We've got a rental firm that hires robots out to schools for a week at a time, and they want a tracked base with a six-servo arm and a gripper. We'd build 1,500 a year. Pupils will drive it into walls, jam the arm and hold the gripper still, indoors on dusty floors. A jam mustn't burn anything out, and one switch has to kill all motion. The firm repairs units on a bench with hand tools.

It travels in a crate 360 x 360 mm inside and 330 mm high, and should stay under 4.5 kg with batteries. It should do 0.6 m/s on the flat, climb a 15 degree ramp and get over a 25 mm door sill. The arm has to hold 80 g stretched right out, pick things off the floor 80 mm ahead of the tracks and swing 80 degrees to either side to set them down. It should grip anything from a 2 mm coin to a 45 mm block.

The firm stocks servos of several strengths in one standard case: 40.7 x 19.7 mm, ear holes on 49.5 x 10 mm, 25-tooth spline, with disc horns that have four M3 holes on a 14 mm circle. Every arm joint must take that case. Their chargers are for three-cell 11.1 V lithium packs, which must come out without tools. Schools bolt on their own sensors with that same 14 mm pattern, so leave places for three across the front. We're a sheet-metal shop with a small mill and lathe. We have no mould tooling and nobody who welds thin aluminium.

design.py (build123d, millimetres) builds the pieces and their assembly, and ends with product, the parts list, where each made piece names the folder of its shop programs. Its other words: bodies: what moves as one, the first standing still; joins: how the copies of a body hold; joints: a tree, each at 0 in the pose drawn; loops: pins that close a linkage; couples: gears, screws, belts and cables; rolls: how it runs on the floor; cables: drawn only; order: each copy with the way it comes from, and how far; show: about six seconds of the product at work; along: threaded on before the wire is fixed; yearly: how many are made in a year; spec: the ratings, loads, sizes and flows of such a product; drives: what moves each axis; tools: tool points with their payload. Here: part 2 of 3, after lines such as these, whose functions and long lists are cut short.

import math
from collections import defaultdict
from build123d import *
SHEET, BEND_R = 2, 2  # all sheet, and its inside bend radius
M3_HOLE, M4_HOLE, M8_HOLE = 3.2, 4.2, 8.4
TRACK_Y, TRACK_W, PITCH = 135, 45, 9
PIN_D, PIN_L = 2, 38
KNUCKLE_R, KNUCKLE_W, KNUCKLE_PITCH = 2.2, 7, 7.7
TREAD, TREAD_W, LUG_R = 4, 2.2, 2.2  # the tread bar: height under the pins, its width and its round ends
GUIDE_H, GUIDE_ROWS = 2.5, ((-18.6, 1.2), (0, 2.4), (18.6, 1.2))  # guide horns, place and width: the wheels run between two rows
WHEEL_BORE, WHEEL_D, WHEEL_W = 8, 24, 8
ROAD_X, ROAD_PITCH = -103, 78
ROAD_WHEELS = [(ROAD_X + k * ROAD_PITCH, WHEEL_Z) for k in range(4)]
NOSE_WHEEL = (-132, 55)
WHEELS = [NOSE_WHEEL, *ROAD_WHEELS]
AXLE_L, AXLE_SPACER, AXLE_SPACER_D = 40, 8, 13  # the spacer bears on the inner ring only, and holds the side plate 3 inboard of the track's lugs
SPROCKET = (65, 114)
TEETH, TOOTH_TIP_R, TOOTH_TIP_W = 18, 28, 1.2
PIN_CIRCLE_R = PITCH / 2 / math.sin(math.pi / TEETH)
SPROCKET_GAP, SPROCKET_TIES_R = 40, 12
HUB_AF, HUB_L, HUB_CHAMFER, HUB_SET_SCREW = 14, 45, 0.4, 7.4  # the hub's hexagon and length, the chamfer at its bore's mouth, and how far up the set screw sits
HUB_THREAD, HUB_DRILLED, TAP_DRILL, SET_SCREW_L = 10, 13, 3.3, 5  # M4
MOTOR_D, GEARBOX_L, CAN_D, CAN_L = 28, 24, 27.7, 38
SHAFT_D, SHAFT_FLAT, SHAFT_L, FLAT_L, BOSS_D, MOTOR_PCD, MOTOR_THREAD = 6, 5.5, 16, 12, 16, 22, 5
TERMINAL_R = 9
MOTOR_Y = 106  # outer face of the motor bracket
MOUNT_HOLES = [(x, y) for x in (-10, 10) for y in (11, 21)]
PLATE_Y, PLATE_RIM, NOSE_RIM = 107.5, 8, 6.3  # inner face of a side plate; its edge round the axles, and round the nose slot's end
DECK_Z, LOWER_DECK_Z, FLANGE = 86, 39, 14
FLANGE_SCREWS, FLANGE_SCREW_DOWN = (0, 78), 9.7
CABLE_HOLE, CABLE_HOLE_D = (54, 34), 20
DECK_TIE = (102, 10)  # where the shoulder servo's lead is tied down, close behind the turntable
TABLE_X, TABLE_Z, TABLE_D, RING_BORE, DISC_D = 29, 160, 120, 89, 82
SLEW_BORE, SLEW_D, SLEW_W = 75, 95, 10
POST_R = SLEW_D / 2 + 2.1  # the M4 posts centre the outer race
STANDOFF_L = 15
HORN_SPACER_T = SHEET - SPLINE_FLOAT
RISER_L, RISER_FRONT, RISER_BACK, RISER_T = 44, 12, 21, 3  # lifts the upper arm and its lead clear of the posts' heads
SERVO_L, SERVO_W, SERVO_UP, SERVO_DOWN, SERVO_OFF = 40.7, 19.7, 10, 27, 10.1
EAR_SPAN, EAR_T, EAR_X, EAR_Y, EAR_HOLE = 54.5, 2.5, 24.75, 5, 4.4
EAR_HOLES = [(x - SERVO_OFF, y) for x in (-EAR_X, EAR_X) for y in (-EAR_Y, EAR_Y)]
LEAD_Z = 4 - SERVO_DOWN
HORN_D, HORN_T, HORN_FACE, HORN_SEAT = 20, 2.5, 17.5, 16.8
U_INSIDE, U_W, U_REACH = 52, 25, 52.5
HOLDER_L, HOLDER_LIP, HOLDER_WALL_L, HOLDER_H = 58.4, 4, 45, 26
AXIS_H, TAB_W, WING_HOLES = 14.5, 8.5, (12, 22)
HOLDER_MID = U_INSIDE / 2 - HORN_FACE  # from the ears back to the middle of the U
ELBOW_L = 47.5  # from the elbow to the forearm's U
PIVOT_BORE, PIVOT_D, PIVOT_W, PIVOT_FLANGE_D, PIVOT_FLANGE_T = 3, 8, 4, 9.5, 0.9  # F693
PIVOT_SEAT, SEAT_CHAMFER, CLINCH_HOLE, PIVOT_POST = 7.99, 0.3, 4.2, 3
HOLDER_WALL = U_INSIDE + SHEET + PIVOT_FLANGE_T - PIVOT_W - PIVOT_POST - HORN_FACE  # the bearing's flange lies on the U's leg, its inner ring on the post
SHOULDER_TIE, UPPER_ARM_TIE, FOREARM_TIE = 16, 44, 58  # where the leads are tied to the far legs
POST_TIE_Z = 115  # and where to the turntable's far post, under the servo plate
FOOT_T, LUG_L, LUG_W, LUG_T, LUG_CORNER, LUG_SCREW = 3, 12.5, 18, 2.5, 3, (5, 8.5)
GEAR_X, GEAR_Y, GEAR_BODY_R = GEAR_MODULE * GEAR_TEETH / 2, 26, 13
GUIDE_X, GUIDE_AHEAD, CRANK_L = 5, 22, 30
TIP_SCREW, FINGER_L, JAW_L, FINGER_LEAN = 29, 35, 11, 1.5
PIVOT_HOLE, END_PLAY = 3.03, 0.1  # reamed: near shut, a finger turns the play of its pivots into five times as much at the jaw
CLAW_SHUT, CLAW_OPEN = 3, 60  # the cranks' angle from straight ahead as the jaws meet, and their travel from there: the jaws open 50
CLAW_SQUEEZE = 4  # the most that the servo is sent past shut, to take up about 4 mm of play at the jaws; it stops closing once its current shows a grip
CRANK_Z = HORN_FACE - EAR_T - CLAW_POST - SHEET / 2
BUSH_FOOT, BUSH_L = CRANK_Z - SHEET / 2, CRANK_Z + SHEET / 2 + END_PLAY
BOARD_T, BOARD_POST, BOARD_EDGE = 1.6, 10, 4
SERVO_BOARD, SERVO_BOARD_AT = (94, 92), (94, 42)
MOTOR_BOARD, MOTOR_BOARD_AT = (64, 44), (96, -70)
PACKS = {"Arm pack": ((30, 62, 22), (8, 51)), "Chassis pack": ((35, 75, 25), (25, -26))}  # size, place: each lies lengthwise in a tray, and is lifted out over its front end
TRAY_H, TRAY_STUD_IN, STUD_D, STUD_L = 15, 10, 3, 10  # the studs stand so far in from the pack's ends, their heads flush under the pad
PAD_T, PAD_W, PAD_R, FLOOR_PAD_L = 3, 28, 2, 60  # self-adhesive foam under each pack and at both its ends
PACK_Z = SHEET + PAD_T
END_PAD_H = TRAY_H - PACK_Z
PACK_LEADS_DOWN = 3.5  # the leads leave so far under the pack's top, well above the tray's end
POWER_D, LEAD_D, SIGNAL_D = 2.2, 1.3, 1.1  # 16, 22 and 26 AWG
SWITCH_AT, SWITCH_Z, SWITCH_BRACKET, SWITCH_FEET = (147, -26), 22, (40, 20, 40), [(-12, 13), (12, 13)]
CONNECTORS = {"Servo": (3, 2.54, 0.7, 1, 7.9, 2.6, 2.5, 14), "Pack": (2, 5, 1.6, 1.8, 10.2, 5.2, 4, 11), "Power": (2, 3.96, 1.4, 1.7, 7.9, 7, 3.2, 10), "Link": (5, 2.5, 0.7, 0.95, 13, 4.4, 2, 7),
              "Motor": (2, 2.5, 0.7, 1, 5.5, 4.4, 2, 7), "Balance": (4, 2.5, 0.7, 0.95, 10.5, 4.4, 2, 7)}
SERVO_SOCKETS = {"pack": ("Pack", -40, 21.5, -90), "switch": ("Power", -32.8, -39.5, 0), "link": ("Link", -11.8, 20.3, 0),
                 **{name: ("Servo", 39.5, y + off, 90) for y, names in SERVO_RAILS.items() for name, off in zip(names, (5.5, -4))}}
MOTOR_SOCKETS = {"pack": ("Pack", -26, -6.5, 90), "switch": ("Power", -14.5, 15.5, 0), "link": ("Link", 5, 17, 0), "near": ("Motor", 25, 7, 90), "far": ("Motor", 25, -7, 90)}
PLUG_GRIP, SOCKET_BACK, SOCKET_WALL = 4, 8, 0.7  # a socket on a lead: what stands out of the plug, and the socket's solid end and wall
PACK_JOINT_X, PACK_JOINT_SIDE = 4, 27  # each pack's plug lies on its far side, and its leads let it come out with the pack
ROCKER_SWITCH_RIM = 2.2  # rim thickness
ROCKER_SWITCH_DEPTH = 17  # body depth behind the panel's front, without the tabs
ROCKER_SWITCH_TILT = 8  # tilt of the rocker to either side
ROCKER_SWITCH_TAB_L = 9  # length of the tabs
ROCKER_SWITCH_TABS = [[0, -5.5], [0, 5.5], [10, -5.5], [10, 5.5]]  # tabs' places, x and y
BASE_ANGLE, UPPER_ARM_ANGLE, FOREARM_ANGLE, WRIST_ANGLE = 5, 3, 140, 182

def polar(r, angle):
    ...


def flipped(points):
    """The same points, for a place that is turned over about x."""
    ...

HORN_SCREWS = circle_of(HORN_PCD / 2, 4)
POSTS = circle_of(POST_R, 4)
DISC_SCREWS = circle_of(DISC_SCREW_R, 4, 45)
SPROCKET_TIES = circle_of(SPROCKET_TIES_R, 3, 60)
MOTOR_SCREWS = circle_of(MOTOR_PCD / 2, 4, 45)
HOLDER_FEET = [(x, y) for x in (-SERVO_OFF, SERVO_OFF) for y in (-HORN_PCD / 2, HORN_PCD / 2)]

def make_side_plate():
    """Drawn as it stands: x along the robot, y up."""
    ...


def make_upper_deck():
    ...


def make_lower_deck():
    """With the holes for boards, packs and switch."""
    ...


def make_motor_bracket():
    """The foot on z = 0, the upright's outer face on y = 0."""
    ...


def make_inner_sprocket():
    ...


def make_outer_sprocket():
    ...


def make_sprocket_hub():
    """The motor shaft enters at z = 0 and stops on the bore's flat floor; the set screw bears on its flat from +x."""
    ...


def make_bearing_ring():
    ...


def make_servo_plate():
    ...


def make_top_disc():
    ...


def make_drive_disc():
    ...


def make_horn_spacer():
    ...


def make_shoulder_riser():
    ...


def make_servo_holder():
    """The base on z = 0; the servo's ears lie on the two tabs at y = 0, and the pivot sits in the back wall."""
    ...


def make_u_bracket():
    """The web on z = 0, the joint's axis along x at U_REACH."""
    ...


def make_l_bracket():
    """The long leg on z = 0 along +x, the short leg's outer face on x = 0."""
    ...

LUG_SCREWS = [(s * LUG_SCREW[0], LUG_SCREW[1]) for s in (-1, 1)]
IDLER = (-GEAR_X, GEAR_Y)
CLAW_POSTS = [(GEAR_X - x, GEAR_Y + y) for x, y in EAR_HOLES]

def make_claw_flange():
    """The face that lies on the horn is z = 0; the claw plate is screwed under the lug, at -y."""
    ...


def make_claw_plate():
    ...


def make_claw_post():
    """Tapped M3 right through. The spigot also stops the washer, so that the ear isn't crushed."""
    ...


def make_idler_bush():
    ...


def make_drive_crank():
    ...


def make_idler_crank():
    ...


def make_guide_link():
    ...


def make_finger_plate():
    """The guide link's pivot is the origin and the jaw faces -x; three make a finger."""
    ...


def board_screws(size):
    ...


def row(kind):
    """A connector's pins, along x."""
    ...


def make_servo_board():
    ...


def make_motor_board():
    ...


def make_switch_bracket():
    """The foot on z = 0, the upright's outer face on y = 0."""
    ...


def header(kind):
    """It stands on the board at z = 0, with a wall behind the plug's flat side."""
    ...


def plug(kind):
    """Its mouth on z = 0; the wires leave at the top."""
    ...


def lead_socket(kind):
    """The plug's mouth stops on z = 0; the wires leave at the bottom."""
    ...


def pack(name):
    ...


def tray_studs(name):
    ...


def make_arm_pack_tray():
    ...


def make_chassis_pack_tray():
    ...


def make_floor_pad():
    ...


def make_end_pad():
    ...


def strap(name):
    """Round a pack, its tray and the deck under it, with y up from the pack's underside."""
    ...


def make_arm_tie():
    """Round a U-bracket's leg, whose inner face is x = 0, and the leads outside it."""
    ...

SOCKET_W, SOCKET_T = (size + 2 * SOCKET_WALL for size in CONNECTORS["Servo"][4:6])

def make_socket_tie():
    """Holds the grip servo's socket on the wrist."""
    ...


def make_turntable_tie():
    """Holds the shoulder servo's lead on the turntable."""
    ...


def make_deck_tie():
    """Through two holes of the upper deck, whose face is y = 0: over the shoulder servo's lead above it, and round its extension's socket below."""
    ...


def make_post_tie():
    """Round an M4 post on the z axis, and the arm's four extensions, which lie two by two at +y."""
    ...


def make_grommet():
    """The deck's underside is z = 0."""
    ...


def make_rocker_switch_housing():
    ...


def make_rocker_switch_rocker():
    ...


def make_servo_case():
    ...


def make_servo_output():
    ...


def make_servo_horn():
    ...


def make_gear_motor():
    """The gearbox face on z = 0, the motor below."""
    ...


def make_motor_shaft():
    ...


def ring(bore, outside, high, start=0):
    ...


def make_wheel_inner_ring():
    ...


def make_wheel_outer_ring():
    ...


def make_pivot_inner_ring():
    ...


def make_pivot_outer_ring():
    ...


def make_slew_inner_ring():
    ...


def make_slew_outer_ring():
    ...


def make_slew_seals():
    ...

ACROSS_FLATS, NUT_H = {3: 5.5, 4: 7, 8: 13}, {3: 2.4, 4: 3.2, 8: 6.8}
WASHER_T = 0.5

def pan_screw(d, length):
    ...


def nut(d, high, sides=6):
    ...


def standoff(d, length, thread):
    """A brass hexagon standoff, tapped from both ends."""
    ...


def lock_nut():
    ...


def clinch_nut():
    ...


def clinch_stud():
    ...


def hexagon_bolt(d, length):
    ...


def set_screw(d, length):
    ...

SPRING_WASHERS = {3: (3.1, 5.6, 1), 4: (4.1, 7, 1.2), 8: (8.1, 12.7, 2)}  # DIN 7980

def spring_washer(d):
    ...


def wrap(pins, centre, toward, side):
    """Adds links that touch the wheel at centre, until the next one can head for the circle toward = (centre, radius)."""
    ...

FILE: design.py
def track_pins():
    """Every pin's (x, z), from the nose along the ground, up to the sprocket and back; and the angle of a lug on the sprocket."""
    wheel_r, links = WHEEL_D / 2 + KNUCKLE_R, round(3 * ROAD_PITCH / PITCH) + 1
    ground = [(ROAD_X + (k - 0.5) * PITCH, TREAD) for k in range(links + 1)]
    front, rear = [ground[0]], [ground[-1]]
    wrap(front, ROAD_WHEELS[0], (NOSE_WHEEL, wheel_r), 1)
    wrap(front, NOSE_WHEEL, (SPROCKET, PIN_CIRCLE_R - 1), 1)
    wrap(rear, ROAD_WHEELS[-1], (SPROCKET, PIN_CIRCLE_R), -1)
    while math.dist(rear[-1], SPROCKET) ** 2 > PIN_CIRCLE_R**2 + PITCH**2:
        rear.append(tuple(2 * Vector(rear[-1]) - Vector(rear[-2]))[:2])
    (x, z), far = rear[-1], math.dist(rear[-1], SPROCKET)
    angle = math.degrees(math.atan2(z - SPROCKET[1], x - SPROCKET[0]) + math.acos((far**2 + PIN_CIRCLE_R**2 - PITCH**2) / (2 * far * PIN_CIRCLE_R)))
    while angle < 115:
        rear.append(tuple(Vector(SPROCKET) + Vector(polar(PIN_CIRCLE_R, angle)))[:2])
        angle += 360 / TEETH
    span = Vector(front[-1]) - Vector(rear[-1])
    count, low, high = math.ceil(span.length / PITCH), 1e-6, 0.1  # the top run sags by an even turn at each pin
    for _ in range(40):
        turn = (low + high) / 2
        low, high = (turn, high) if PITCH * math.sin(count * turn / 2) / math.sin(turn / 2) > span.length else (low, turn)
    for k in range(count - 1):
        way = math.degrees(math.atan2(span.Y, span.X) + turn * ((count - 1) / 2 - k))
        rear.append(tuple(Vector(rear[-1]) + Vector(polar(PITCH, way)))[:2])
    return front[:0:-1] + ground[:-1] + rear, angle + 180 / TEETH


PINS, SPROCKET_ANGLE = track_pins()


def track_link():
    """A link and its pin, which lies along y at x = PITCH / 2; the wheels run on +z. The sprockets drive the round ends of the tread bar."""
    with BuildPart() as link:
        with BuildSketch(Plane.XZ):
            Circle(LUG_R)
            Polygon((-LUG_R, 0), (-TREAD_W / 2, -TREAD), (TREAD_W / 2, -TREAD), (LUG_R, 0), align=None)
        extrude(amount=TRACK_W / 2, both=True)
        Box(PITCH, PIN_L + 1, 3 * TREAD, mode=Mode.SUBTRACT)
        with BuildSketch(Plane.XZ):
            Polygon((-TREAD_W / 2, KNUCKLE_R), (-TREAD_W / 2, -TREAD), (TREAD_W / 2, -TREAD), (TREAD_W / 2, KNUCKLE_R), align=None)
        extrude(amount=(PIN_L + 1) / 2, both=True)
        for side, rows in ((1, (-2, 0, 2)), (-1, (-1, 1))):
            with BuildSketch(*[Plane.XZ.offset(k * KNUCKLE_PITCH) for k in rows]):
                with Locations((side * PITCH / 4, 0)):
                    Rectangle(PITCH / 2, 2 * KNUCKLE_R)
                with Locations((side * PITCH / 2, 0)):
                    Circle(KNUCKLE_R)
            extrude(amount=KNUCKLE_W / 2, both=True)
        with Locations(Location((PITCH / 2, 0, 0), (90, 0, 0))):
            Cylinder(PIN_D / 2, PIN_L)
        with BuildSketch(Plane.XY.offset(KNUCKLE_R)):
            for y, wide in GUIDE_ROWS:
                with Locations((0, y)):
                    Rectangle(TREAD_W, wide)
        extrude(amount=GUIDE_H, taper=8)
    return link.part


def make_track():
    """The closed track as it lies round its wheels, about y = 0."""
    places = [Plane(((a[0] + b[0]) / 2, 0, (a[1] + b[1]) / 2), (b[0] - a[0], 0, b[1] - a[1]), (a[1] - b[1], 0, b[0] - a[0])) for a, b in zip(PINS, PINS[1:] + PINS[:1])]
    link = track_link()
    with BuildPart() as loop:
        with Locations(*places):
            add(link)
    return loop.part

# ---------------------------------------------------------------- putting it together

PLACES, BODIES = defaultdict(list), defaultdict(list)
JOINS, JOINTS, COUPLES, LOOPS, DRIVES, CABLES = [], [], [], [], [], []
OUTLETS = {}  # where wires leave each part: its body, and a place whose z points along them
OVER = Rot(180, 0, 0)
SERVO_VOLTS, SERVOS = 6, {"Servo": (1.08, 430, 2), "Elbow servo": (2.6, 330, 2.9), "Digital servo": (4, 210, 3)}
STRONGER = {"shoulder": "Digital servo", "elbow": "Elbow servo"}
SERVO_DUTY = 1 / 3  # the share of stall torque for steady use. The level arm with its load asks 31% at the shoulder (1.7 W of heat), 26% at the elbow (1.2 W) and 25% at the wrist
MOTOR_RATED, MOTOR_STALL, MOTOR_RPM = 0.16, 0.6, 260  # at 11.1 V: 18 links of 9 mm a turn give 0.7 m/s
MOTOR_LIMITED = 0.29  # what the motor gives at its bridge's limit of 1.14 A


def frame(origin, x, z):
    return Location(Plane(origin, x_dir=x, z_dir=z))


def point(place, *at):
    return [round(v, 3) for v in (place * Pos(*at or (0, 0, 0))).position]


def way(place, *along):
    return [round(v, 6) for v in (place * Pos(*along or (0, 0, 1))).position - place.position]


def put(piece, place, body):
    """Places one more copy of the piece on a body, and gives its name."""
    PLACES[piece].append(place)
    BODIES[body].append(f"{piece}-{len(PLACES[piece])}")
    return BODIES[body][-1]


def step(copies, place, *along, travel=40):
    """A step of the order: the copies come along a direction of the place, its z if none is given."""
    return {"put": copies if isinstance(copies, list) else [copies], "from": way(place, *along), "travel": travel}


def fit(piece, place, body, points=((0, 0),), travel=30):
    """Copies at points of the place, and the step that brings them down its z."""
    return step([put(piece, place * Pos(*p), body) for p in points], place, travel=travel)


def bolt(place, points, d, length, grip, body, nut="Nut", sprung=True):
    """Screws down the place's z, and beyond the grip their spring washers and nuts."""
    steps = [fit(f"Screw M{d}x{length}", place, body, points, length + 4)]
    under = place * Pos(0, 0, -grip) * OVER
    if sprung:
        steps.append(fit(f"Spring washer M{d}", under, body, flipped(points), length - grip + 1))
        under *= Pos(0, 0, SPRING_WASHERS[d][2])
    return steps + [fit(f"{nut} M{d}", under, body, flipped(points), length - grip + 1)]


def on_washers(place, points, length, body):
    """M3 screws into tapped holes, each on a plain washer."""
    return [fit("Washer M3", place, body, points), fit(f"Screw M3x{length}", place * Pos(0, 0, WASHER_T), body, points)]


def hinge(name, on, moves, place, limits=None):
    JOINTS.append({"name": name, "type": "hinge", "on": on, "moves": moves, "at": point(place), "axis": way(place), **({"range": limits} if limits else {})})


def servo(name, place, on, moves, limits, turn=0):
    """A servo with its joint and drive. Gives its two copies, and the place of its horn; turn: the horn's angle on the case."""
    shaft = place * Rot(0, 0, turn)
    kind = STRONGER.get(name, "Servo")
    torque, speed, _ = SERVOS[kind]
    copies = [put(f"{kind} case", place, on), put(f"{kind} output", shaft, moves)]
    hinge(name, on, moves, place, limits)
    OUTLETS[name] = on, place * frame((SERVO_L / 2 - SERVO_OFF + 1.5, 0, LEAD_Z), (0, 1, 0), (1, 0, 0))
    DRIVES.append({"joint": name, "by": copies, "rated": round(SERVO_DUTY * torque, 2), "peak": torque, "speed": speed})
    return copies, shaft


def screwed_horn(shaft, body):
    return [fit("Servo horn", shaft, body, travel=8), fit("Screw M3x6", shaft * Pos(0, 0, HORN_SEAT), body, travel=10)]


def held_servo(name, holder, end, on, moves, limits, turn=0, nut="Nut"):
    """A servo in a holder, with its output at the -x or +x end. Gives its place, its steps, and the horn's centre screw, which comes later."""
    place = holder * frame((end * SERVO_OFF, 0, AXIS_H), (end, 0, 0), (0, -1, 0))
    copies, shaft = servo(name, place, on, moves, limits, turn)
    horn = screwed_horn(shaft, moves)
    ears, from_above = [], [[7 * v for v in way(place, 0, 0, -1)], [30 * v for v in way(holder)]]
    for level in (-EAR_Y, EAR_Y):  # the lower pair first, while a spanner has room
        screws, *behind = bolt(place * Pos(0, 0, EAR_T), [(x, y) for x, y in EAR_HOLES if end * y == level], 4, 10, EAR_T + SHEET, on, nut)
        ears += [screws, *[{"put": fitted["put"], "path": from_above} for fitted in behind]]
    return place, [step(copies, holder), *ears, horn[0]], horn[1]


def pivot_holder(place, body):
    """A holder with the clinched post that takes the pivot screw; it is pressed in from inside."""
    holder, seat = put("Servo holder", place, body), place * frame((-SERVO_OFF, HOLDER_WALL, AXIS_H), (1, 0, 0), (0, 1, 0))
    post = put("Pivot post", seat, body)
    JOINS.append([post, holder, "press"])
    return [{"put": [holder]}, step(post, seat, 0, 0, -1, travel=5)]


def pivot_bearing(link, side, bracket, body, pivot_body):
    """Presses the flanged bearing into a loose U's near or far leg, over an anvil, until its flange lies on the leg. link: the joint, with y along its axis."""
    seat = link * frame((0, side * (U_INSIDE / 2 + SHEET + PIVOT_FLANGE_T - PIVOT_W), 0), (1, 0, 0), (0, side, 0))
    rings = [put("Pivot bearing inner ring", seat, pivot_body), put("Pivot bearing outer ring", seat, body)]
    JOINS.append([rings[1], bracket, "press"])
    return [{"put": [bracket]}, step(rings, seat, travel=10)]


def straddle(place, turn, on, moves):
    """Fastens a U-bracket over the servo at place: four screws to the horn, and one through its bearing into the post behind."""
    back = place * Pos(0, 0, -HOLDER_WALL - PIVOT_POST - PIVOT_W) * OVER
    return [fit("Screw M3x5", place * Rot(0, 0, turn) * Pos(0, 0, HORN_FACE + SHEET), moves, HORN_SCREWS, 10), fit("Screw M3x8", back, on, travel=14)]


def group(name, steps):
    return {"group": name, "steps": steps}


def outward(side, x, y, z, angle=0):
    """A place on the near (-1) or far (1) side whose z points away from the hull."""
    cos, sin = polar(1, angle)
    return frame((x, side * y, z), (cos, 0, sin), (0, side, 0))


def hull_side(side, name):
    """A side plate with its five wheels, screwed to both decks."""
    plate = [{"put": [put("Side plate", frame((0, side * (PLATE_Y + SHEET / 2) + SHEET / 2, 0), (1, 0, 0), (0, -1, 0)), "frame")]}]
    washer = SPRING_WASHERS[8][2]
    for k, (x, z) in enumerate(WHEELS):
        wheel, axle = f"{name} wheel {k + 1}", outward(side, x, PLATE_Y + SHEET, z)
        seats = [axle * Pos(0, 0, AXLE_SPACER + n * WHEEL_W) for n in range(3)]
        plate.append(fit("Axle spacer", axle, "frame"))
        plate += [step([put("Wheel bearing inner ring", s, "frame"), put("Wheel bearing outer ring", s, wheel)], s) for s in seats[:2]]
        inside = axle * Pos(0, 0, -SHEET) * OVER
        plate += [fit("Axle bolt", seats[2], "frame", travel=AXLE_L + 10), fit("Spring washer M8", inside, "frame"), fit("Nut M8", inside * Pos(0, 0, washer), "frame")]
        hinge(wheel, "frame", wheel, frame((x, side * TRACK_Y, z), (1, 0, 0), (0, -1, 0)))
    flanges = [(x, -side * (z - FLANGE_SCREW_DOWN)) for x in FLANGE_SCREWS for z in (DECK_Z, LOWER_DECK_Z)]
    return [group(f"{name} side", plate), step(f"@{name} side", outward(side, 0, 0, 0), travel=60), *bolt(outward(side, 0, PLATE_Y + SHEET, 0), flanges, 3, 8, 2 * SHEET, "frame")]


def track_drive(side, name):
    """The motor on its bracket."""
    x, z = SPROCKET
    foot = Pos(x, side * MOTOR_Y, DECK_Z) * Rot(0, 0, 90 + side * 90)
    motor = [put("Gear motor", outward(side, x, MOTOR_Y - SHEET, z), "frame"), put("Motor shaft", outward(side, x, MOTOR_Y - SHEET, z, SPROCKET_ANGLE), f"{name} sprocket")]
    hinge(f"{name} track", "frame", f"{name} sprocket", frame((x, side * TRACK_Y, z), (1, 0, 0), (0, -1, 0)))
    OUTLETS[f"{name} motor"] = "frame", outward(-side, x, SHEET + GEARBOX_L + CAN_L + 4 - MOTOR_Y, z)
    DRIVES.append({"joint": f"{name} track", "by": motor, "rated": MOTOR_RATED, "peak": MOTOR_LIMITED, "speed": 6 * MOTOR_RPM})
    return [fit("Motor bracket", foot, "frame"), *bolt(foot * Pos(0, 0, SHEET), MOUNT_HOLES, 3, 8, 2 * SHEET, "frame"),
            {"put": motor, "path": [[0, -side * 20, 0], [0, 0, 40]]}, fit("Screw M3x6", outward(side, x, MOTOR_Y, z), "frame", MOTOR_SCREWS, 10)]


def track(side, name):
    """The sprocket, and the track, which is opened at one pin, laid round and closed."""
    body, inner = f"{name} sprocket", outward(side, SPROCKET[0], TRACK_Y - SPROCKET_GAP / 2, SPROCKET[1], SPROCKET_ANGLE)
    outer = inner * Pos(0, 0, SPROCKET_GAP)
    hub = outer * Pos(0, 0, -HUB_L)
    cage = [{"put": [put("Inner sprocket", inner * Pos(0, 0, -SHEET), body)]}, fit("Sprocket standoff", inner, body, SPROCKET_TIES),
            fit("Screw M3x8", inner * Pos(0, 0, -SHEET) * OVER, body, flipped(SPROCKET_TIES))]
    set_screw_head = hub * frame((SHAFT_FLAT - SHAFT_D / 2 + SET_SCREW_L, 0, HUB_SET_SCREW), (0, 1, 0), (1, 0, 0))
    loop, discs = put("Track", Pos(0, side * TRACK_Y, 0), "frame"), [cage[0]["put"][0], put("Outer sprocket", outer, body)]
    for k in range(len(WHEELS)):
        wheel = f"{name} wheel {k + 1}"
        COUPLES.append({"follows": wheel, "drive": f"{name} track", "between": [BODIES[wheel][k % 2], discs[k % 2]], "belt": loop})
    return [fit("Sprocket hub", hub, body), group(body, cage), step(f"@{body}", hub, travel=60), fit("Set screw", set_screw_head, body), step(discs[1], hub),
            fit("Screw M3x8", outer * Pos(0, 0, SHEET), body, SPROCKET_TIES), fit("Screw M4x10", outer * Pos(0, 0, SHEET), body), {"put": [loop], "in_place": "opened"}]


def turntable(table):
    """The fixed stack and the turning discs; table: the top disc's upper face.
    Both races are clamped first. The servo comes last, from below: its spline finds the horn and centres its plate, and then the nuts are tightened."""
    level = lambda z: Pos(TABLE_X, 0, z)
    turning = lambda z: level(z) * Rot(0, 0, BASE_ANGLE)
    from_below = lambda piece, place, body: step(put(piece, place, body), place, 0, 0, -1)
    race = TABLE_Z - SHEET - SLEW_W
    plate, foot, spacer = race - SHEET - STANDOFF_L, DECK_Z + SPRING_WASHERS[4][2], race - SHEET - HORN_SPACER_T
    under = level(plate - SHEET - EAR_T)
    drive_disc, clinched = put("Drive disc", turning(race - SHEET), "turntable"), fit("Clinch nut", turning(race - SHEET) * OVER, "turntable", DISC_SCREWS, 5)
    JOINS.extend([nut, drive_disc, "press"] for nut in clinched["put"])
    top = [*pivot_holder(SHOULDER_HOLDER, "turntable"), from_below("Shoulder riser", table, "turntable"), from_below("Top disc", table * Pos(0, 0, -SHEET), "turntable"),
           *bolt(table * Pos(0, 0, RISER_T + SHEET), HOLDER_FEET, 3, 12, RISER_T + 2 * SHEET, "turntable")]
    copies, _ = servo("base", under, "frame", "turntable", [-90 - BASE_ANGLE, 90 - BASE_ANGLE], BASE_ANGLE)
    drive = [{"put": [put("Servo plate", level(plate - SHEET), "frame")]}, step(copies, under, 0, 0, -1), *bolt(level(plate), EAR_HOLES, 4, 10, SHEET + EAR_T, "frame")]
    steps = [{"put": [drive_disc]}, clinched, from_below("Horn spacer", turning(spacer), "turntable"), from_below("Servo horn", turning(spacer - HORN_FACE), "turntable"),
             fit("Spring washer M3", turning(race), "turntable", HORN_SCREWS), fit("Screw M3x8", turning(race + SPRING_WASHERS[3][2]), "turntable", HORN_SCREWS),
             step([put("Slew bearing inner ring", level(race), "turntable"), put("Slew bearing outer ring", level(race), "frame"), put("Slew bearing seals", level(race), "frame")], table),
             group("top disc", top), step("@top disc", table), fit("Screw M3x16", table, "turntable", DISC_SCREWS),
             from_below("Bearing ring", level(race - SHEET), "frame"), fit("Bearing ring", level(TABLE_Z - SHEET), "frame", travel=40),
             fit("Screw M4x80", level(TABLE_Z), "frame", POSTS, 84), fit("Turntable standoff", level(race - SHEET) * OVER, "frame", POSTS, 70),
             group("base servo", drive), step("@base servo", table, 0, 0, -1, travel=70), fit("Nut M4", level(plate - SHEET) * OVER, "frame", POSTS, 52),
             fit("Nut M4", level(foot + NUT_H[4]) * OVER, "frame", POSTS), fit("Spring washer M4", level(foot) * OVER, "frame", POSTS)]
    return [group("turntable", steps), step("@turntable", table, travel=90), fit("Nut M4", level(DECK_Z - SHEET) * OVER, "frame", POSTS)]


def u_bracket(link, at, toward, body):
    """A U with its web at x = at on the link, open toward -x or +x."""
    place = link * frame((at, 0, 0), (0, 1, 0), (toward, 0, 0))
    return put("U-bracket", place, body), place


def arm():
    shoulder, steps, centre = held_servo("shoulder", SHOULDER_HOLDER, -1, "turntable", "upper arm", [0, 180 - 2 * UPPER_ARM_ANGLE], -UPPER_ARM_ANGLE)
    JOINTS[-1].update(axis=way(TABLE, 0, -1, 0), after={"elbow": UPPER_ARM_ANGLE - FOREARM_ANGLE})  # the folded arm must straighten first
    (low, web), (high, _) = u_bracket(UPPER_ARM, U_REACH, -1, "upper arm"), u_bracket(UPPER_ARM, U_REACH, 1, "upper arm")
    upper = [*pivot_bearing(UPPER_ARM, -1, low, "upper arm", "turntable"), group("elbow fork", pivot_bearing(FOREARM, 1, high, "upper arm", "forearm")),
             step("@elbow fork", UPPER_ARM, 1, 0, 0), *bolt(web * Pos(0, 0, SHEET), HORN_SCREWS, 3, 8, 2 * SHEET, "upper arm")]
    steps += [group("upper arm", upper), step("@upper arm", UPPER_ARM, 1, 0, 0, travel=60), *straddle(shoulder, -UPPER_ARM_ANGLE, "turntable", "upper arm"), centre]

    holder = FOREARM * Pos(SERVO_OFF, -HOLDER_MID, -AXIS_H)
    fork, web = u_bracket(FOREARM, ELBOW_L, 1, "forearm")
    elbow_turn = FOREARM_ANGLE - UPPER_ARM_ANGLE
    angle = FOREARM * Pos(ELBOW_L, 0, -AXIS_H - SHEET) * Rot(0, 0, 180)
    pad = FOREARM * Pos(2 * SERVO_OFF, 0, SHEET - AXIS_H)
    fore = [*pivot_bearing(WRIST, 1, fork, "forearm", "wrist"), step(put("L-bracket", angle, "forearm"), FOREARM, -1, 0, 0), *bolt(web * Pos(0, 0, SHEET), HORN_SCREWS, 3, 8, 2 * SHEET, "forearm"),
            group("elbow holder", pivot_holder(holder, "forearm")), step("@elbow holder", FOREARM, -1, 0, 0, travel=60), *bolt(pad, HORN_SCREWS, 3, 8, 2 * SHEET, "forearm")]
    # The L-bracket leaves a spanner no room, so this servo has square nuts, whose corners stop on its case
    elbow, fitted, centre = held_servo("elbow", holder, -1, "forearm", "upper arm", [-175, 5], -elbow_turn, "Square nut")
    JOINTS[-1].update(on="upper arm", moves="forearm")
    steps += [group("forearm", fore + fitted), step("@forearm", FOREARM, 0, 0, -1, travel=80), *straddle(elbow, -elbow_turn, "forearm", "upper arm"), centre]

    holder = WRIST * Pos(SERVO_OFF, -HOLDER_MID, -AXIS_H)
    crossed = WRIST * frame((2 * SERVO_OFF + HOLDER_MID, SERVO_OFF, -AXIS_H), (0, -1, 0), (0, 0, -1))
    wrist_turn = WRIST_ANGLE - FOREARM_ANGLE
    # A servo lies close over each end of the four screws between the holders, so they have thin nuts: 77 N each at stall
    hand = [*pivot_holder(holder, "wrist"), fit("Servo holder", crossed, "wrist"), *bolt(WRIST * Pos(2 * SERVO_OFF, 0, -AXIS_H - SHEET) * OVER, HORN_SCREWS, 3, 6, 2 * SHEET, "wrist", "Thin nut", False)]
    wrist, fitted, centre = held_servo("wrist", holder, -1, "wrist", "forearm", [-25 - wrist_turn, 125 - wrist_turn], -wrist_turn)
    JOINTS[-1].update(on="forearm", moves="wrist", after={"elbow": UPPER_ARM_ANGLE - FOREARM_ANGLE})
    roll, rolled, last = held_servo("claw roll", crossed, 1, "wrist", "claw", [-90, 90])
    steps += [group("wrist", [*hand, *fitted, *rolled, last]), step("@wrist", WRIST, 1, 0, 0, travel=80), *straddle(wrist, -wrist_turn, "wrist", "forearm"), centre]
    foot = CLAW * frame((0, 0, 0), (-1, 0, 0), (0, 1, 0))
    return steps + [fit("Claw flange", foot, "claw"), fit("Screw M3x6", foot * Pos(0, 0, FOOT_T), "claw", HORN_SCREWS[1::2])]


def claw():
    level = lambda z: CLAW * Pos(0, 0, z)
    face, finger_top = SHEET / 2, CRANK_Z - WASHER_T
    finger_low = finger_top - 3 * SHEET
    lower, head = finger_low - WASHER_T - SHEET, CRANK_Z + SHEET
    ears = CLAW * Pos(GEAR_X, GEAR_Y, CRANK_Z - HORN_FACE) * Rot(0, 0, 180)
    copies, shaft = servo("grip", ears, "claw", "drive crank", [-CLAW_OPEN, CLAW_SQUEEZE], -CLAW_SHUT)
    steps = [{"put": [put("Claw plate", level(-face), "claw")]}, fit("Claw post", level(-face) * OVER, "claw", flipped(CLAW_POSTS)), fit("Screw M3x6", level(face), "claw", CLAW_POSTS),
             step(copies, CLAW, 0, 0, -1), *on_washers(ears * OVER, EAR_HOLES, 6, "claw"), *screwed_horn(shaft, "drive crank")]
    splayed = lambda z, side, at: level(z) * Pos(*at) * Rot(0, 0, -side * CLAW_SHUT)
    cranks = [put("Drive crank", splayed(CRANK_Z, 1, (GEAR_X, GEAR_Y)), "drive crank"), put("Idler crank", splayed(CRANK_Z, -1, IDLER), "idler crank")]
    pivot = lambda at, length, low, body: bolt(level(head + END_PLAY), [at], 3, length, head - low + 2 * END_PLAY, body, "Lock nut", False)
    steps += [step(cranks[0], CLAW), *on_washers(splayed(head, 1, (GEAR_X, GEAR_Y)), HORN_SCREWS[1::2], 5, "drive crank"), fit("Idler bush", level(face), "claw", [IDLER]), step(cranks[1], CLAW),
              fit("Washer M3", level(face + BUSH_L), "claw", [IDLER]), *bolt(level(face + BUSH_L + WASHER_T), [IDLER], 3, 12, WASHER_T + BUSH_L + SHEET, "claw", "Lock nut", False)]
    hinge("idler", "claw", "idler crank", CLAW * Pos(*IDLER))
    COUPLES.append({"follows": "idler", "drive": "grip", "ratio": -1, "between": cranks[::-1]})
    ahead, out = polar(CRANK_L, CLAW_SHUT)
    for side, name, crank_body in ((1, "far", "drive crank"), (-1, "near", "idler crank")):
        finger, base, heel = f"{name} finger", (side * GUIDE_X, GEAR_Y + GUIDE_AHEAD), (side * (GEAR_X + out), GEAR_Y + ahead)
        knuckle = (base[0] + side * out, base[1] + ahead)
        plates = [put("Finger plate", level(finger_low + (k + (side < 0)) * SHEET) * Pos(*knuckle) * Rot(0, 90 - side * 90, 0), finger) for k in range(3)]
        tip = (knuckle[0] - side * FINGER_LEAN, knuckle[1] + TIP_SCREW)
        # Two 3 mm pins keep the plates' pivots in line while the tip screw is tightened
        stack = [{"put": plates[:1]}, step(plates[1], CLAW), step(plates[2], CLAW), *bolt(level(finger_top), [tip], 3, 10, 3 * SHEET, finger)]
        steps += [group(finger, stack), step(f"@{finger}", CLAW, side, 0, 0), step(put("Nylon washer", level(finger_top) * Pos(*heel), finger), CLAW, side, 0, 0), *pivot(heel, 14, finger_low, finger),
                  fit("Nylon washer", level(finger_top), finger, [knuckle]), fit("Nylon washer", level(finger_low) * OVER, finger, flipped([knuckle])),
                  fit("Spacer 3", level(face), "claw", [base]), fit("Spacer 2", level(-face) * OVER, "claw", flipped([base]))]
        hinge(finger, crank_body, finger, CLAW * Pos(*heel))
        for link, z, up in ((f"{name} upper link", CRANK_Z, 1), (f"{name} lower link", lower, -1)):
            steps.append(step(put("Guide link", splayed(z, side, base), link), CLAW, 0, 0, up))
            hinge(link, "claw", link, CLAW * Pos(*base))
            LOOPS.append({"between": [link, finger], "at": point(level(z + face), *knuckle, 0), "axis": way(CLAW)})
        steps += [*pivot(base, 16, lower, "claw"), *pivot(knuckle, 16, lower, finger)]
    return [group("claw", steps), step("@claw", CLAW, 0, 1, 0, travel=40), *bolt(level(face + LUG_T), LUG_SCREWS, 3, 8, SHEET + LUG_T, "claw")]


def fitted_board(name, size, at, sockets):
    """A board with its headers, on four standoffs; and the steps that plug its leads in."""
    foot = Pos(*at, LOWER_DECK_Z)
    face, screws = foot * Pos(0, 0, BOARD_POST + BOARD_T), board_screws(size)
    bare = put(name, foot * Pos(0, 0, BOARD_POST), "frame")
    soldered, plugged = [], []
    for lead, (kind, x, y, angle) in sockets.items():
        seat = face * Location((x, y), angle)
        mouth = seat * Pos(0, 0, CONNECTORS[kind][6])
        soldered.append(put(f"{kind} header", seat, "frame"))
        plugged.append(put(f"{kind} plug", mouth, "frame"))
        JOINS.extend([[soldered[-1], bare, "solder"], [plugged[-1], soldered[-1], "press"]])
        OUTLETS[name, lead] = "frame", mouth * Pos(0, 0, CONNECTORS[kind][7])
    return [fit("Board standoff", foot, "frame", screws), fit("Screw M3x6", foot * Pos(0, 0, -SHEET) * OVER, "frame", flipped(screws)),
            group(name, [{"put": [bare]}, step(soldered, face)]), step(f"@{name}", face), fit("Screw M3x6", face, "frame", screws), step(plugged, face, travel=15)]


def in_line(kind, name, body, mouth, come_from):
    """A plug in a socket."""
    socket, plugged = put(f"{kind} socket", mouth, body), put(f"{kind} plug", mouth, body)
    JOINS.append([plugged, socket, "press"])
    OUTLETS[name, "plug"] = body, mouth * Pos(0, 0, CONNECTORS[kind][7])
    OUTLETS[name, "socket"] = body, mouth * Pos(0, 0, -SOCKET_BACK) * OVER
    return [{"put": [socket], "from": come_from, "travel": 40}, step(plugged, mouth, travel=15)]


def fitted_tray(name):
    """A pack's tray with its clinched studs and its pads, nutted to the lower deck."""
    (_, long, _), at = PACKS[name]
    foot, studs = Pos(*at, LOWER_DECK_Z), tray_studs(name)
    floor, under = foot * Pos(0, 0, SHEET), foot * Pos(0, 0, -SHEET) * OVER
    bare, clinched = put(f"{name} tray", foot, "frame"), [put("Tray stud", floor * Pos(*stud) * OVER, "frame") for stud in studs]
    ends = [foot * frame((end * (long / 2 + PAD_T), 0, PACK_Z + END_PAD_H / 2), (0, 0, 1), (-end, 0, 0)) for end in (-1, 1)]
    pads = [*[fit("End pad", end, "frame", travel=10) for end in ends], fit("Floor pad", floor, "frame")]
    JOINS.extend([stud, bare, "press"] for stud in clinched)
    JOINS.extend([stuck["put"][0], bare, "glue"] for stuck in pads)
    return [group(f"{name} tray", [{"put": [bare]}, step(clinched, floor, travel=STUD_L + 5), *pads]), step(f"@{name} tray", foot),
            fit("Spring washer M3", under, "frame", studs), fit("Nut M3", under * Pos(0, 0, SPRING_WASHERS[3][2]), "frame", studs)]

def lower_deck():
    """The lower deck with boards, packs and switch."""
    steps = [{"put": [put("Lower deck", Pos(0, 0, LOWER_DECK_Z) * OVER, "frame")]},
             *fitted_board("Servo board", SERVO_BOARD, SERVO_BOARD_AT, SERVO_SOCKETS), *fitted_board("Motor board", MOTOR_BOARD, MOTOR_BOARD_AT, MOTOR_SOCKETS)]
    for name, ((_, long, high), (x, y)) in PACKS.items():
        seat = Pos(x, y, LOWER_DECK_Z + PACK_Z) * Rot(0, 0, 90)
        steps += [*fitted_tray(name), fit(name, seat, "frame"), {"put": [put(f"{name} strap", seat * Rot(90, 0, 0), "frame")], "in_place": "tied"}]  # the strap closes under the deck
        JOINS.extend([[f"{name} strap-1", held, "tie"] for held in (f"{name}-1", "Lower deck-1")])
        OUTLETS[name] = "frame", seat * frame((0, long / 2, high - PACK_LEADS_DOWN), (1, 0, 0), (0, 1, 0))
        lying = LOWER_DECK_Z + CONNECTORS["Pack"][5] / 2 + SOCKET_WALL
        steps += in_line("Pack", name, "frame", frame((PACK_JOINT_X, y + PACK_JOINT_SIDE, lying), (0, -1, 0), (-1, 0, 0)), [0, 0, 1])
        balance = seat * frame((0, long / 2 - 14, high + CONNECTORS["Balance"][5] / 2), (-1, 0, 0), (0, 1, 0))  # its balance plug lies on top of it
        OUTLETS[name, "balance"] = "frame", balance * Pos(0, 0, CONNECTORS["Balance"][7])
        steps.append(step(put("Balance plug", balance, "frame"), seat))
    foot = Pos(*SWITCH_AT, LOWER_DECK_Z) * Rot(0, 0, 90)
    panel = foot * frame((0, 0, SWITCH_Z), (1, 0, 0), (0, -1, 0))
    switch = [put("Switch housing", panel, "frame"), put("Switch rocker", panel, "rocker")]
    hinge("switch", "frame", "rocker", panel * frame((0, 0, ROCKER_SWITCH_RIM / 2), (1, 0, 0), (0, 1, 0)), [0, 2 * ROCKER_SWITCH_TILT])
    JOINTS[-1].update(holds_by=switch)
    JOINS.append([switch[0], "Switch bracket-1", "snap"])
    OUTLETS["switch"] = "frame", panel * Pos(0, 0, 1 - ROCKER_SWITCH_DEPTH - ROCKER_SWITCH_TAB_L) * OVER
    steps += [fit("Switch bracket", foot, "frame"), *bolt(foot * Pos(0, 0, SHEET), SWITCH_FEET, 3, 8, 2 * SHEET, "frame"), step(switch, panel)]
    return [group("lower deck", steps), step("@lower deck", foot, 0, 0, -1, travel=60)]


# ---------------------------------------------------------------- wiring

SERVO_LEAD = ("black", "red", "white")  # from pin 1: ground, 6 V and pulse


def cable(colours, d, *route):
    """Wires side by side along a route of (body, point). A place instead of a point fixes the way (its z) and the row (its x); the ends are places.
    At both ends the colours run along x, from pin 1 on."""
    at = [p.position if isinstance(p, Location) else Vector(p) for _, p in route]
    fixed = {k: p for k, (_, p) in enumerate(route) if isinstance(p, Location)}
    ways = [Vector(way(fixed[k])) if k in fixed else ((at[k] - at[k - 1]).normalized() + (at[k + 1] - at[k]).normalized()).normalized() for k in range(len(route))]
    across, start = [Vector(way(fixed[0], 1, 0, 0))], 0
    for k in range(1, len(route)):
        turn = ways[k - 1].cross(ways[k])
        across.append(across[-1].rotate(Axis((0, 0, 0), turn), ways[k - 1].get_angle(ways[k])) if turn.length > 1e-6 else across[-1])
        if k in fixed:  # the twist that is left is spread over the run
            wanted = Vector(way(fixed[k], 1, 0, 0))
            twist = math.degrees(math.atan2(across[k].cross(wanted).dot(ways[k]), across[k].dot(wanted)))
            if k < len(route) - 1:  # on its way the row may lie on either face
                twist = (twist + 90) % 180 - 90
            for n in range(start + 1, k + 1):
                across[n] = across[n].rotate(Axis((0, 0, 0), ways[n]), twist * (n - start) / (k - start))
            start = k
    for n, colour in enumerate(colours):
        aside = (n - (len(colours) - 1) / 2) * d
        CABLES.append({"d": d, "finish": f"{colour} plastic", "through": [[body, [round(v, 2) for v in p + a * aside], [round(v, 3) for v in w]] for (body, _), p, a, w in zip(route, at, across, ways)]})


def on(body, link, *points):
    """Points of a route that a body carries, given in a link's own axes."""
    return [(body, point(link, *p)) for p in points]


def hull(*points):
    return on("frame", Pos(), *points)


def out_of(part, x=0, y=0):
    body, place = OUTLETS[part]
    return body, place * Pos(x, y)


def into(part, x=0):
    body, place = OUTLETS[part]
    return body, place * Pos(x, 0) * OVER


def extension(name, body, link, at, along):
    """A servo's plug in the socket of its extension."""
    mouth = link * Location(Plane(at, x_dir=Vector(0, 1, 0).cross(Vector(along)), z_dir=-Vector(along)))
    return in_line("Servo", name, body, mouth, way(link, 0, math.copysign(1, at[1]), 0))


def tied(piece, place, body, *held):
    tie = put(piece, place, body)
    JOINS.extend([tie, copy, "tie"] for copy in held)
    return tie


def arm_leads():
    """Each lead's spare length is looped and tied. The extensions, run down the far side of the arm close past each axis."""
    claw, wrist, forearm = (lambda *points, body=body: on(body, RISER, *points) for body in ("claw", "wrist", "forearm"))
    # The grip servo's socket is tied to the wrist, 19 off the roll axis; its lead hangs from there in a loop that allows for the whole roll
    wing = WRIST * frame((SERVO_OFF + HOLDER_L / 2, WING_HOLES[0] - HOLDER_MID, -AXIS_H), (1, 0, 0), (0, -1, 0))
    steps = in_line("Servo", "grip", "wrist", wing * Pos(SOCKET_T / 2, SOCKET_W / 2) * Rot(0, 0, 90), way(WRIST, 0, -1, 0))
    ties = [tied("Socket tie", wing, "wrist", "Servo holder-3", steps[0]["put"][0])]
    steps += [*extension("roll", "wrist", RISER, (50, -35, 82), (0.1, 0, 1)), *extension("wrist", "forearm", RISER, (76, 36, 77), (-0.5, 1, 0.1)),
              *extension("elbow", "upper arm", UPPER_ARM, (82, 45, -5), (-1, 0, 0))]
    cable(SERVO_LEAD, LEAD_D, out_of("claw roll"), *wrist((33, -30, 103), (38, -35, 86), (44, -36, 69), (38, -37, 59), (29, -37, 58), (12, -37, 64), (-1, -37, 59), (3, -37, 46), (17, -38, 47), (30, -39, 55),
                                                     (48, -40, 56), (67, -40, 60), (79, -39, 52), (70, -39, 41), (55, -37, 43), (48, -35, 55)), into(("roll", "plug")))
    cable(SERVO_LEAD, LEAD_D, out_of("grip"), *claw((-32, -16, 71), (-28, -28, 60), (-27, -34, 48), (-34, -36, 41), (-43, -36, 41), (-56, -37, 48), (-67, -37, 41), (-57, -38, 32), (-43, -38, 38), (-33, -38, 38),
                                                (-20, -36, 33), (-9, -38, 42)), *wrist((-8, -42, 66), (-6, -36, 88)), into(("grip", "plug")))
    cable(SERVO_LEAD, LEAD_D, out_of("wrist"), *forearm((74, 10, 79), (88, 1, 73), (99, -1, 70.5), (114, -6, 73), (124, -9, 66), (118, -8, 57), (108, -3, 63), (99, -1, 68.5), (91, 2, 69), (84, 15, 73)), into(("wrist", "plug")))
    cable(SERVO_LEAD, LEAD_D, out_of("elbow"), *on("forearm", FOREARM, (-22, 22, 0)), *on("upper arm", UPPER_ARM, (122, 38, -12), (110, 45, -8)), into(("elbow", "plug")))
    ties += [put("Lead tie", RISER * frame(at, (0, 1, 0), (1, 0, 0)), body) for at, body in (((34, -38, 57), "wrist"), ((-38, -37, 40), "claw"), ((99, -1, 69.5), "forearm"))]

    # The four extensions are tied close to the shoulder's axis and to the turntable's far post. Between these ties 150 hang free, too little to reach the far track or its sprocket
    post = Pos(TABLE_X, POST_R, POST_TIE_Z)
    ties.append(tied("Post tie", post, "frame", "Screw M4x80-2"))
    joins = {"grip": wrist((0, 30, 92), (16, 39, 88), (36, 41, 82), (52, 40, 70)), "roll": wrist((58, -28, 100), (72, -4, 106), (68, 26, 104), (52, 38, 82)), "wrist": forearm((64, 52, 80), (56, 44, 75)), "elbow": []}
    for k, (name, first) in enumerate(joins.items()):
        u, v = 3 * (k % 2), 4.2 * (k // 2 - 0.5)
        elbow = on("forearm", FOREARM, (FOREARM_TIE, 32 + u, v), (28, 35 + u, v), (2, 40 + u, v - 12)) + on("upper arm", UPPER_ARM, (104, 37 + u, v - 7), (78, 34 + u, v))
        down = on("upper arm", UPPER_ARM, (UPPER_ARM_TIE, 32 + u, v), (SHOULDER_TIE, 32 + u, v)) + on("turntable", RISER, (12, 40 + u, 16 + v), (15, 55 + u, 14 + v))
        header = OUTLETS["Servo board", name][1].position
        at_post = "frame", post * Pos(v, 2 + (LEAD_D + u) / 2) * OVER
        loop = [*hull((56, 67 + u, 171 + v), (68, 72 + u, 154 + v), (58, 78 + u, 137 + v), (39 + v, 73 + u, 131 + v / 2), (30 + v, 59 + u, 125)), at_post,
                *hull((34 + v, 53.5 + u, 103), (46 + v, 41 + u, 96), (52 - v, 31 + u, 86), (66, 38 + u, 76 + v / 2), (header.X - 14, header.Y, 77))]
        cable(SERVO_LEAD, LEAD_D, out_of((name, "socket")), *first, *(elbow if first else []), *down, *loop, into(("Servo board", name)))
    for body, link, x, bracket in (("upper arm", UPPER_ARM, UPPER_ARM_TIE, "U-bracket-1"), ("forearm", FOREARM, FOREARM_TIE, "U-bracket-3"), ("upper arm", UPPER_ARM, SHOULDER_TIE, "U-bracket-1")):
        ties.append(tied("Arm tie", link * frame((x, U_INSIDE / 2, 0), (0, 1, 0), (1, 0, 0)), body, bracket))

    # The shoulder's lead, 300 long, is tied on the turntable and passes over the posts' heads, under the parked arm. 170 of it hang free: the base's whole turn takes 150,
    # and it would take 180 to reach the deck's rear edge and 218 to reach a track. From the deck's tie it goes through the grommet to an extension, whose socket the same tie holds under the deck
    wing = SHOULDER_HOLDER * frame((-HOLDER_L / 2, WING_HOLES[0], 0), (-1, 0, 0), (0, 1, 0))
    on_deck = frame((*DECK_TIE, DECK_Z), (0, -1, 0), (-1, 0, 0))
    joint = in_line("Servo", "shoulder", "frame", on_deck * Pos(0, -SHEET - SOCKET_T / 2) * Rot(0, 0, 180), [1, 0, 0])
    steps += joint
    ties += [tied("Turntable tie", wing, "turntable", "Servo holder-1"), tied("Deck tie", on_deck, "frame", "Upper deck-1", joint[0]["put"][0])]
    at_tie = [*on("turntable", TABLE, (29, -15, 15.5), (33, -13, 9.5)), ("turntable", wing * Pos(LEAD_D / 2, 1.5 * LEAD_D) * Rot(0, 180, 90)), *on("turntable", TABLE, (31.5, 3, 5.2), (39, 6, 5.8))]
    under_arm = [("turntable", TABLE * frame((x, y, 6.2), (0, 1, 0), (1, 0, 0))) for x, y in ((50, 2), (68, 0))]
    slack = hull((113, 3, 159), (128, -8, 137), (132, -10, 109), (123, 4, 91))
    cable(SERVO_LEAD, LEAD_D, out_of("shoulder"), *at_tie, *under_arm, *slack, ("frame", on_deck * Pos(0, LEAD_D / 2)),
          *hull((84, 12, 88), (67, 16, 91), (58, 24, 91.5)), ("frame", frame((55, 28.5, DECK_Z - SHEET / 2), (1, 0.6, 0), (0, 0, -1))), *hull((58, 24, 79.5), (67, 16, 80.5), (78, 10, 82)), into(("shoulder", "plug")))
    cable(SERVO_LEAD, LEAD_D, out_of(("shoulder", "socket")), *hull((126, 14, 82), (133, 27, 82), (120, 33, 82), (111, 22, 82), (120, 10, 77)), into(("Servo board", "shoulder")))
    cable(SERVO_LEAD, LEAD_D, out_of("base"), *hull((49, 0, 97), (52, 1, 85), (62, 12, 76), (121, 53, 77)), into(("Servo board", "base")))
    return steps + [{"put": [tie], "in_place": "tied"} for tie in ties]


def hull_wires():
    """Packs, switch, motors and the link between the boards."""
    slack = {"Arm pack": ((27, 78, 44), (39, 87, 47), (29, 96, 53), (11, 94, 58), (5, 84, 63), (17, 75, 74), (44, 66, 78)),
             "Chassis pack": ((26, 3, 44), (39, 5, 53), (30, 5, 66), (14, 0, 73), (13, -16, 76), (34, -39, 76), (60, -70, 78))}
    for n, colour in enumerate(("black", "red")):
        s, pack_pin, power_pin, motor_pin = 2 * n - 1, *(row(kind)[n][0] for kind in ("Pack", "Power", "Motor"))
        for name, board_name in (("Arm pack", "Servo board"), ("Chassis pack", "Motor board")):
            lead, (x, y, _) = out_of(name, 8 + 1.5 * s), OUTLETS[name, "plug"][1].position
            cable([colour], POWER_D, lead, *hull((OUTLETS[name][1].position.X - 12 + s, y - 7 - s, 54)), into((name, "plug"), pack_pin))
            cable([colour], POWER_D, out_of((name, "socket"), pack_pin), *hull(*[(x + s, y - s, z + s) for x, y, z in slack[name]]), into((board_name, "pack"), pack_pin))
        tab = ROCKER_SWITCH_TABS[2 * n]
        cable(["red"], POWER_D, out_of("switch", *tab), *hull((104, -17 + 4 * s, 70), (71, -5 + 2 * s, 76)), into(("Servo board", "switch"), -power_pin))
        cable(["red"], POWER_D, out_of("switch", tab[0], -tab[1]), *hull((104 - 2 * s, -25 + 4 * s, 61), (89 - 2 * s, -45, 75)), into(("Motor board", "switch"), -power_pin))
        for side, name in ((-1, "near"), (1, "far")):
            across = [(58 + 2 * s, 24, 78), (64 + 2 * s, -12, 78)] if side > 0 else []
            header = OUTLETS["Motor board", name][1].position
            route = hull((SPROCKET[0] - 2 + 7 * s, side * 30, 105), (56 + 2 * s, side * 37, 89), *across, (68 + 2 * s, -40, 78), (header.X - 14, header.Y + 2 * s, 77))
            cable([colour], LEAD_D, out_of(f"{name} motor", TERMINAL_R * s), *route, into(("Motor board", name), motor_pin))
    for name in PACKS:  # the balance lead: both poles, and a wire from between each two cells
        body, outlet = OUTLETS[name]
        cable(("black", "white", "yellow", "red"), SIGNAL_D, (body, outlet * Rot(0, 0, 180)), *on(body, outlet, (0, -1.2, 5), (0, -6.5, 7.5), (0, -10, 1.5)), into((name, "balance")))
    cable(("black", "yellow", "orange", "green", "blue"), SIGNAL_D, out_of(("Servo board", "link")), *hull((86, 48, 69), (100, 0, 75), (105, -42, 72)), into(("Motor board", "link")))


TABLE = Pos(TABLE_X, 0, TABLE_Z) * Rot(0, 0, BASE_ANGLE)
RISER = TABLE * Pos(0, 0, RISER_T)
SHOULDER_HOLDER = RISER * Pos(0, HOLDER_MID, 0) * Rot(0, 0, 180)
UPPER_ARM = RISER * Pos(SERVO_OFF, 0, AXIS_H) * Rot(0, -UPPER_ARM_ANGLE, 0)
FOREARM = UPPER_ARM * Pos(2 * U_REACH, 0, 0) * Rot(0, UPPER_ARM_ANGLE - FOREARM_ANGLE, 0)
WRIST = FOREARM * Pos(ELBOW_L + U_REACH, 0, 0) * Rot(0, FOREARM_ANGLE - WRIST_ANGLE, 0)
CLAW = WRIST * frame((2 * SERVO_OFF + HOLDER_MID + HORN_FACE, 0, -2 * AXIS_H), (0, 1, 0), (0, 0, -1))

ORDER = [{"put": [put("Upper deck", Pos(0, 0, DECK_Z) * OVER, "frame")]}, fit("Grommet", Pos(*CABLE_HOLE, DECK_Z - SHEET), "frame")]
JOINS.append(["Grommet-1", "Upper deck-1", "snap"])
ORDER += [*track_drive(-1, "near"), *track_drive(1, "far"), *turntable(TABLE), *lower_deck(),
          *hull_side(-1, "near"), *hull_side(1, "far"), *track(-1, "near"), *track(1, "far"), *arm(), *claw(), *arm_leads()]
hull_wires()

if __name__ == "__main__":
    def copies(piece, shape):
        return [place * shape for place in PLACES[piece]]

    assembly = Compound(children=[
        *copies("Upper deck", make_upper_deck()),  # Upper deck
        *copies("Lower deck", make_lower_deck()),  # Lower deck
        *copies("Side plate", make_side_plate()),  # Side plate
        *copies("Motor bracket", make_motor_bracket()),  # Motor bracket
        *copies("Gear motor", make_gear_motor()),  # Gear motor
        *copies("Motor shaft", make_motor_shaft()),  # Motor shaft
        *copies("Sprocket hub", make_sprocket_hub()),  # Sprocket hub
        *copies("Inner sprocket", make_inner_sprocket()),  # Inner sprocket
        *copies("Outer sprocket", make_outer_sprocket()),  # Outer sprocket
        *copies("Sprocket standoff", standoff(3, SPROCKET_GAP, 8)),  # Sprocket standoff
        *copies("Wheel bearing inner ring", make_wheel_inner_ring()),  # Wheel bearing inner ring
        *copies("Wheel bearing outer ring", make_wheel_outer_ring()),  # Wheel bearing outer ring
        *copies("Axle bolt", hexagon_bolt(8, AXLE_L)),  # Axle bolt
        *copies("Axle spacer", ring(M8_HOLE, AXLE_SPACER_D, AXLE_SPACER)),  # Axle spacer
        *copies("Track", make_track()),  # Track
        *copies("Servo plate", make_servo_plate()),  # Servo plate
        *copies("Turntable standoff", standoff(4, STANDOFF_L, STANDOFF_L / 2)),  # Turntable standoff
        *copies("Bearing ring", make_bearing_ring()),  # Bearing ring
        *copies("Slew bearing inner ring", make_slew_inner_ring()),  # Slew bearing inner ring
        *copies("Slew bearing outer ring", make_slew_outer_ring()),  # Slew bearing outer ring
        *copies("Slew bearing seals", make_slew_seals()),  # Slew bearing seals
        *copies("Horn spacer", make_horn_spacer()),  # Horn spacer
        *copies("Drive disc", make_drive_disc()),  # Drive disc
        *copies("Top disc", make_top_disc()),  # Top disc
        *copies("Shoulder riser", make_shoulder_riser()),  # Shoulder riser
        *copies("Servo case", make_servo_case()),  # Servo case
        *copies("Servo output", make_servo_output()),  # Servo output
        *copies("Digital servo case", make_servo_case()),  # Digital servo case
        *copies("Digital servo output", make_servo_output()),  # Digital servo output
        *copies("Elbow servo case", make_servo_case()),  # Elbow servo case
        *copies("Elbow servo output", make_servo_output()),  # Elbow servo output
        *copies("Servo horn", make_servo_horn()),  # Servo horn
        *copies("Servo holder", make_servo_holder()),  # Servo holder
        *copies("U-bracket", make_u_bracket()),  # U-bracket
        *copies("L-bracket", make_l_bracket()),  # L-bracket
        *copies("Pivot bearing inner ring", make_pivot_inner_ring()),  # Pivot bearing inner ring
        *copies("Pivot bearing outer ring", make_pivot_outer_ring()),  # Pivot bearing outer ring
        *copies("Pivot post", ring(3, CLINCH_HOLE, PIVOT_POST)),  # Pivot post
        *copies("Claw flange", make_claw_flange()),  # Claw flange
        *copies("Claw plate", make_claw_plate()),  # Claw plate
        *copies("Claw post", make_claw_post()),  # Claw post
        *copies("Drive crank", make_drive_crank()),  # Drive crank
        *copies("Idler crank", make_idler_crank()),  # Idler crank
        *copies("Idler bush", make_idler_bush()),  # Idler bush
        *copies("Guide link", make_guide_link()),  # Guide link
        *copies("Finger plate", make_finger_plate()),  # Finger plate
        *copies("Servo board", make_servo_board()),  # Servo board
        *copies("Motor board", make_motor_board()),  # Motor board
        *copies("Board standoff", standoff(3, BOARD_POST, BOARD_POST / 2)),  # Board standoff
        *copies("Servo header", header("Servo")),  # Servo header
        *copies("Servo plug", plug("Servo")),  # Servo plug
        *copies("Pack header", header("Pack")),  # Pack header
        *copies("Pack plug", plug("Pack")),  # Pack plug
        *copies("Power header", header("Power")),  # Power header
        *copies("Power plug", plug("Power")),  # Power plug
        *copies("Motor header", header("Motor")),  # Motor header
        *copies("Motor plug", plug("Motor")),  # Motor plug
        *copies("Link header", header("Link")),  # Link header
        *copies("Link plug", plug("Link")),  # Link plug
        *copies("Balance plug", plug("Balance")),  # Balance plug
        *copies("Servo socket", lead_socket("Servo")),  # Servo socket
        *copies("Pack socket", lead_socket("Pack")),  # Pack socket
        *copies("Arm pack", pack("Arm pack")),  # Arm pack
        *copies("Arm pack strap", strap("Arm pack")),  # Arm pack strap
        *copies("Chassis pack", pack("Chassis pack")),  # Chassis pack
        *copies("Chassis pack strap", strap("Chassis pack")),  # Chassis pack strap
        *copies("Arm pack tray", make_arm_pack_tray()),  # Arm pack tray
        *copies("Chassis pack tray", make_chassis_pack_tray()),  # Chassis pack tray
        *copies("Tray stud", clinch_stud()),  # Tray stud
        *copies("Floor pad", make_floor_pad()),  # Floor pad
        *copies("End pad", make_end_pad()),  # End pad
        *copies("Switch bracket", make_switch_bracket()),  # Switch bracket
        *copies("Switch housing", make_rocker_switch_housing()),  # Switch housing
        *copies("Switch rocker", make_rocker_switch_rocker()),  # Switch rocker
        *copies("Grommet", make_grommet()),  # Grommet
        *copies("Lead tie", ring(7, 8.6, 2.5, -1.25)),  # Lead tie
        *copies("Arm tie", make_arm_tie()),  # Arm tie
        *copies("Socket tie", make_socket_tie()),  # Socket tie
        *copies("Turntable tie", make_turntable_tie()),  # Turntable tie
        *copies("Deck tie", make_deck_tie()),  # Deck tie
        *copies("Post tie", make_post_tie()),  # Post tie
        *copies("Spacer 2", ring(3.2, 6, 2)),  # Spacer 2
        *copies("Spacer 3", ring(3.2, 6, 3)),  # Spacer 3
        *copies("Nylon washer", ring(3.2, 7, WASHER_T)),  # Nylon washer
        *copies("Washer M3", ring(3.2, 7, WASHER_T)),  # Washer M3
        *copies("Screw M3x5", pan_screw(3, 5)),  # Screw M3x5
        *copies("Screw M3x6", pan_screw(3, 6)),  # Screw M3x6
        *copies("Screw M3x8", pan_screw(3, 8)),  # Screw M3x8
        *copies("Screw M3x10", pan_screw(3, 10)),  # Screw M3x10
        *copies("Screw M3x12", pan_screw(3, 12)),  # Screw M3x12
        *copies("Screw M3x14", pan_screw(3, 14)),  # Screw M3x14
        *copies("Screw M3x16", pan_screw(3, 16)),  # Screw M3x16
        *copies("Screw M4x10", pan_screw(4, 10)),  # Screw M4x10
        *copies("Screw M4x80", pan_screw(4, 80)),  # Screw M4x80
        *copies("Set screw", set_screw(4, SET_SCREW_L)),  # Set screw
        *copies("Nut M3", nut(3, NUT_H[3])),  # Nut M3
        *copies("Thin nut M3", nut(3, 1.5)),  # Thin nut M3
        *copies("Lock nut M3", lock_nut()),  # Lock nut M3
        *copies("Clinch nut", clinch_nut()),  # Clinch nut
        *copies("Nut M4", nut(4, NUT_H[4])),  # Nut M4
        *copies("Square nut M4", nut(4, NUT_H[4], 4)),  # Square nut M4
        *copies("Nut M8", nut(8, NUT_H[8])),  # Nut M8
        *copies("Spring washer M3", spring_washer(3)),  # Spring washer M3
        *copies("Spring washer M4", spring_washer(4)),  # Spring washer M4
        *copies("Spring washer M8", spring_washer(8)),  # Spring washer M8
    ])


def made(name, material="aluminium 5052-H32", finish="anodised aluminium", **more):
    return {name: {"folder": name.lower().replace(" ", "_").replace("-", "_"), "material": material, "finish": finish, **more}}


def bought(name, material, finish, grams, **more):
    return {"bought": name, "material": material, "finish": finish, "grams": grams, **more}


def tapped(d, points, top, bottom):
    return [{"male": False, "d": d, "pitch": {3: 0.5, 4: 0.7}[d], "from": [x, y, top], "to": [x, y, bottom]} for x, y in points]


def pose(seconds, tracks, *angles):
    arm_joints = dict(zip(("base", "shoulder", "elbow", "wrist", "claw roll", "grip"), angles))
    return {"move": {"switch": 2 * ROCKER_SWITCH_TILT, "near track": tracks, "far track": tracks, **arm_joints}, "seconds": seconds}


RATING = {kind: f"{SERVO_VOLTS} V, {amps} A at stall, {torque} N m" for kind, (torque, _, amps) in SERVOS.items()}
SERVO = f"hobby servo standard 55 g, metal gears, {RATING['Servo']}"
ELBOW_SERVO = f"digital hobby servo standard 65 g, steel gears, {RATING['Elbow servo']}"
DIGITAL_SERVO = f"digital hobby servo standard 70 g, steel gears, {RATING['Digital servo']}"
PACK = "lithium polymer pack 3S, 11.1 V, {} mAh, 25 C, with balance lead, and with protection board and thermistor inside"
MOTOR = "gear motor 28 mm, 12 V, 280 rpm, 0.16 N m, 2.5 A at stall"
WHEEL_BEARING, PIVOT_BEARING, SLEW_BEARING = "ball bearing 628-ZZ, 8 x 24 x 8", "flanged ball bearing F693-ZZ, 3 x 8 x 4", "thin section ball bearing 6815-2RS, 75 x 95 x 10"
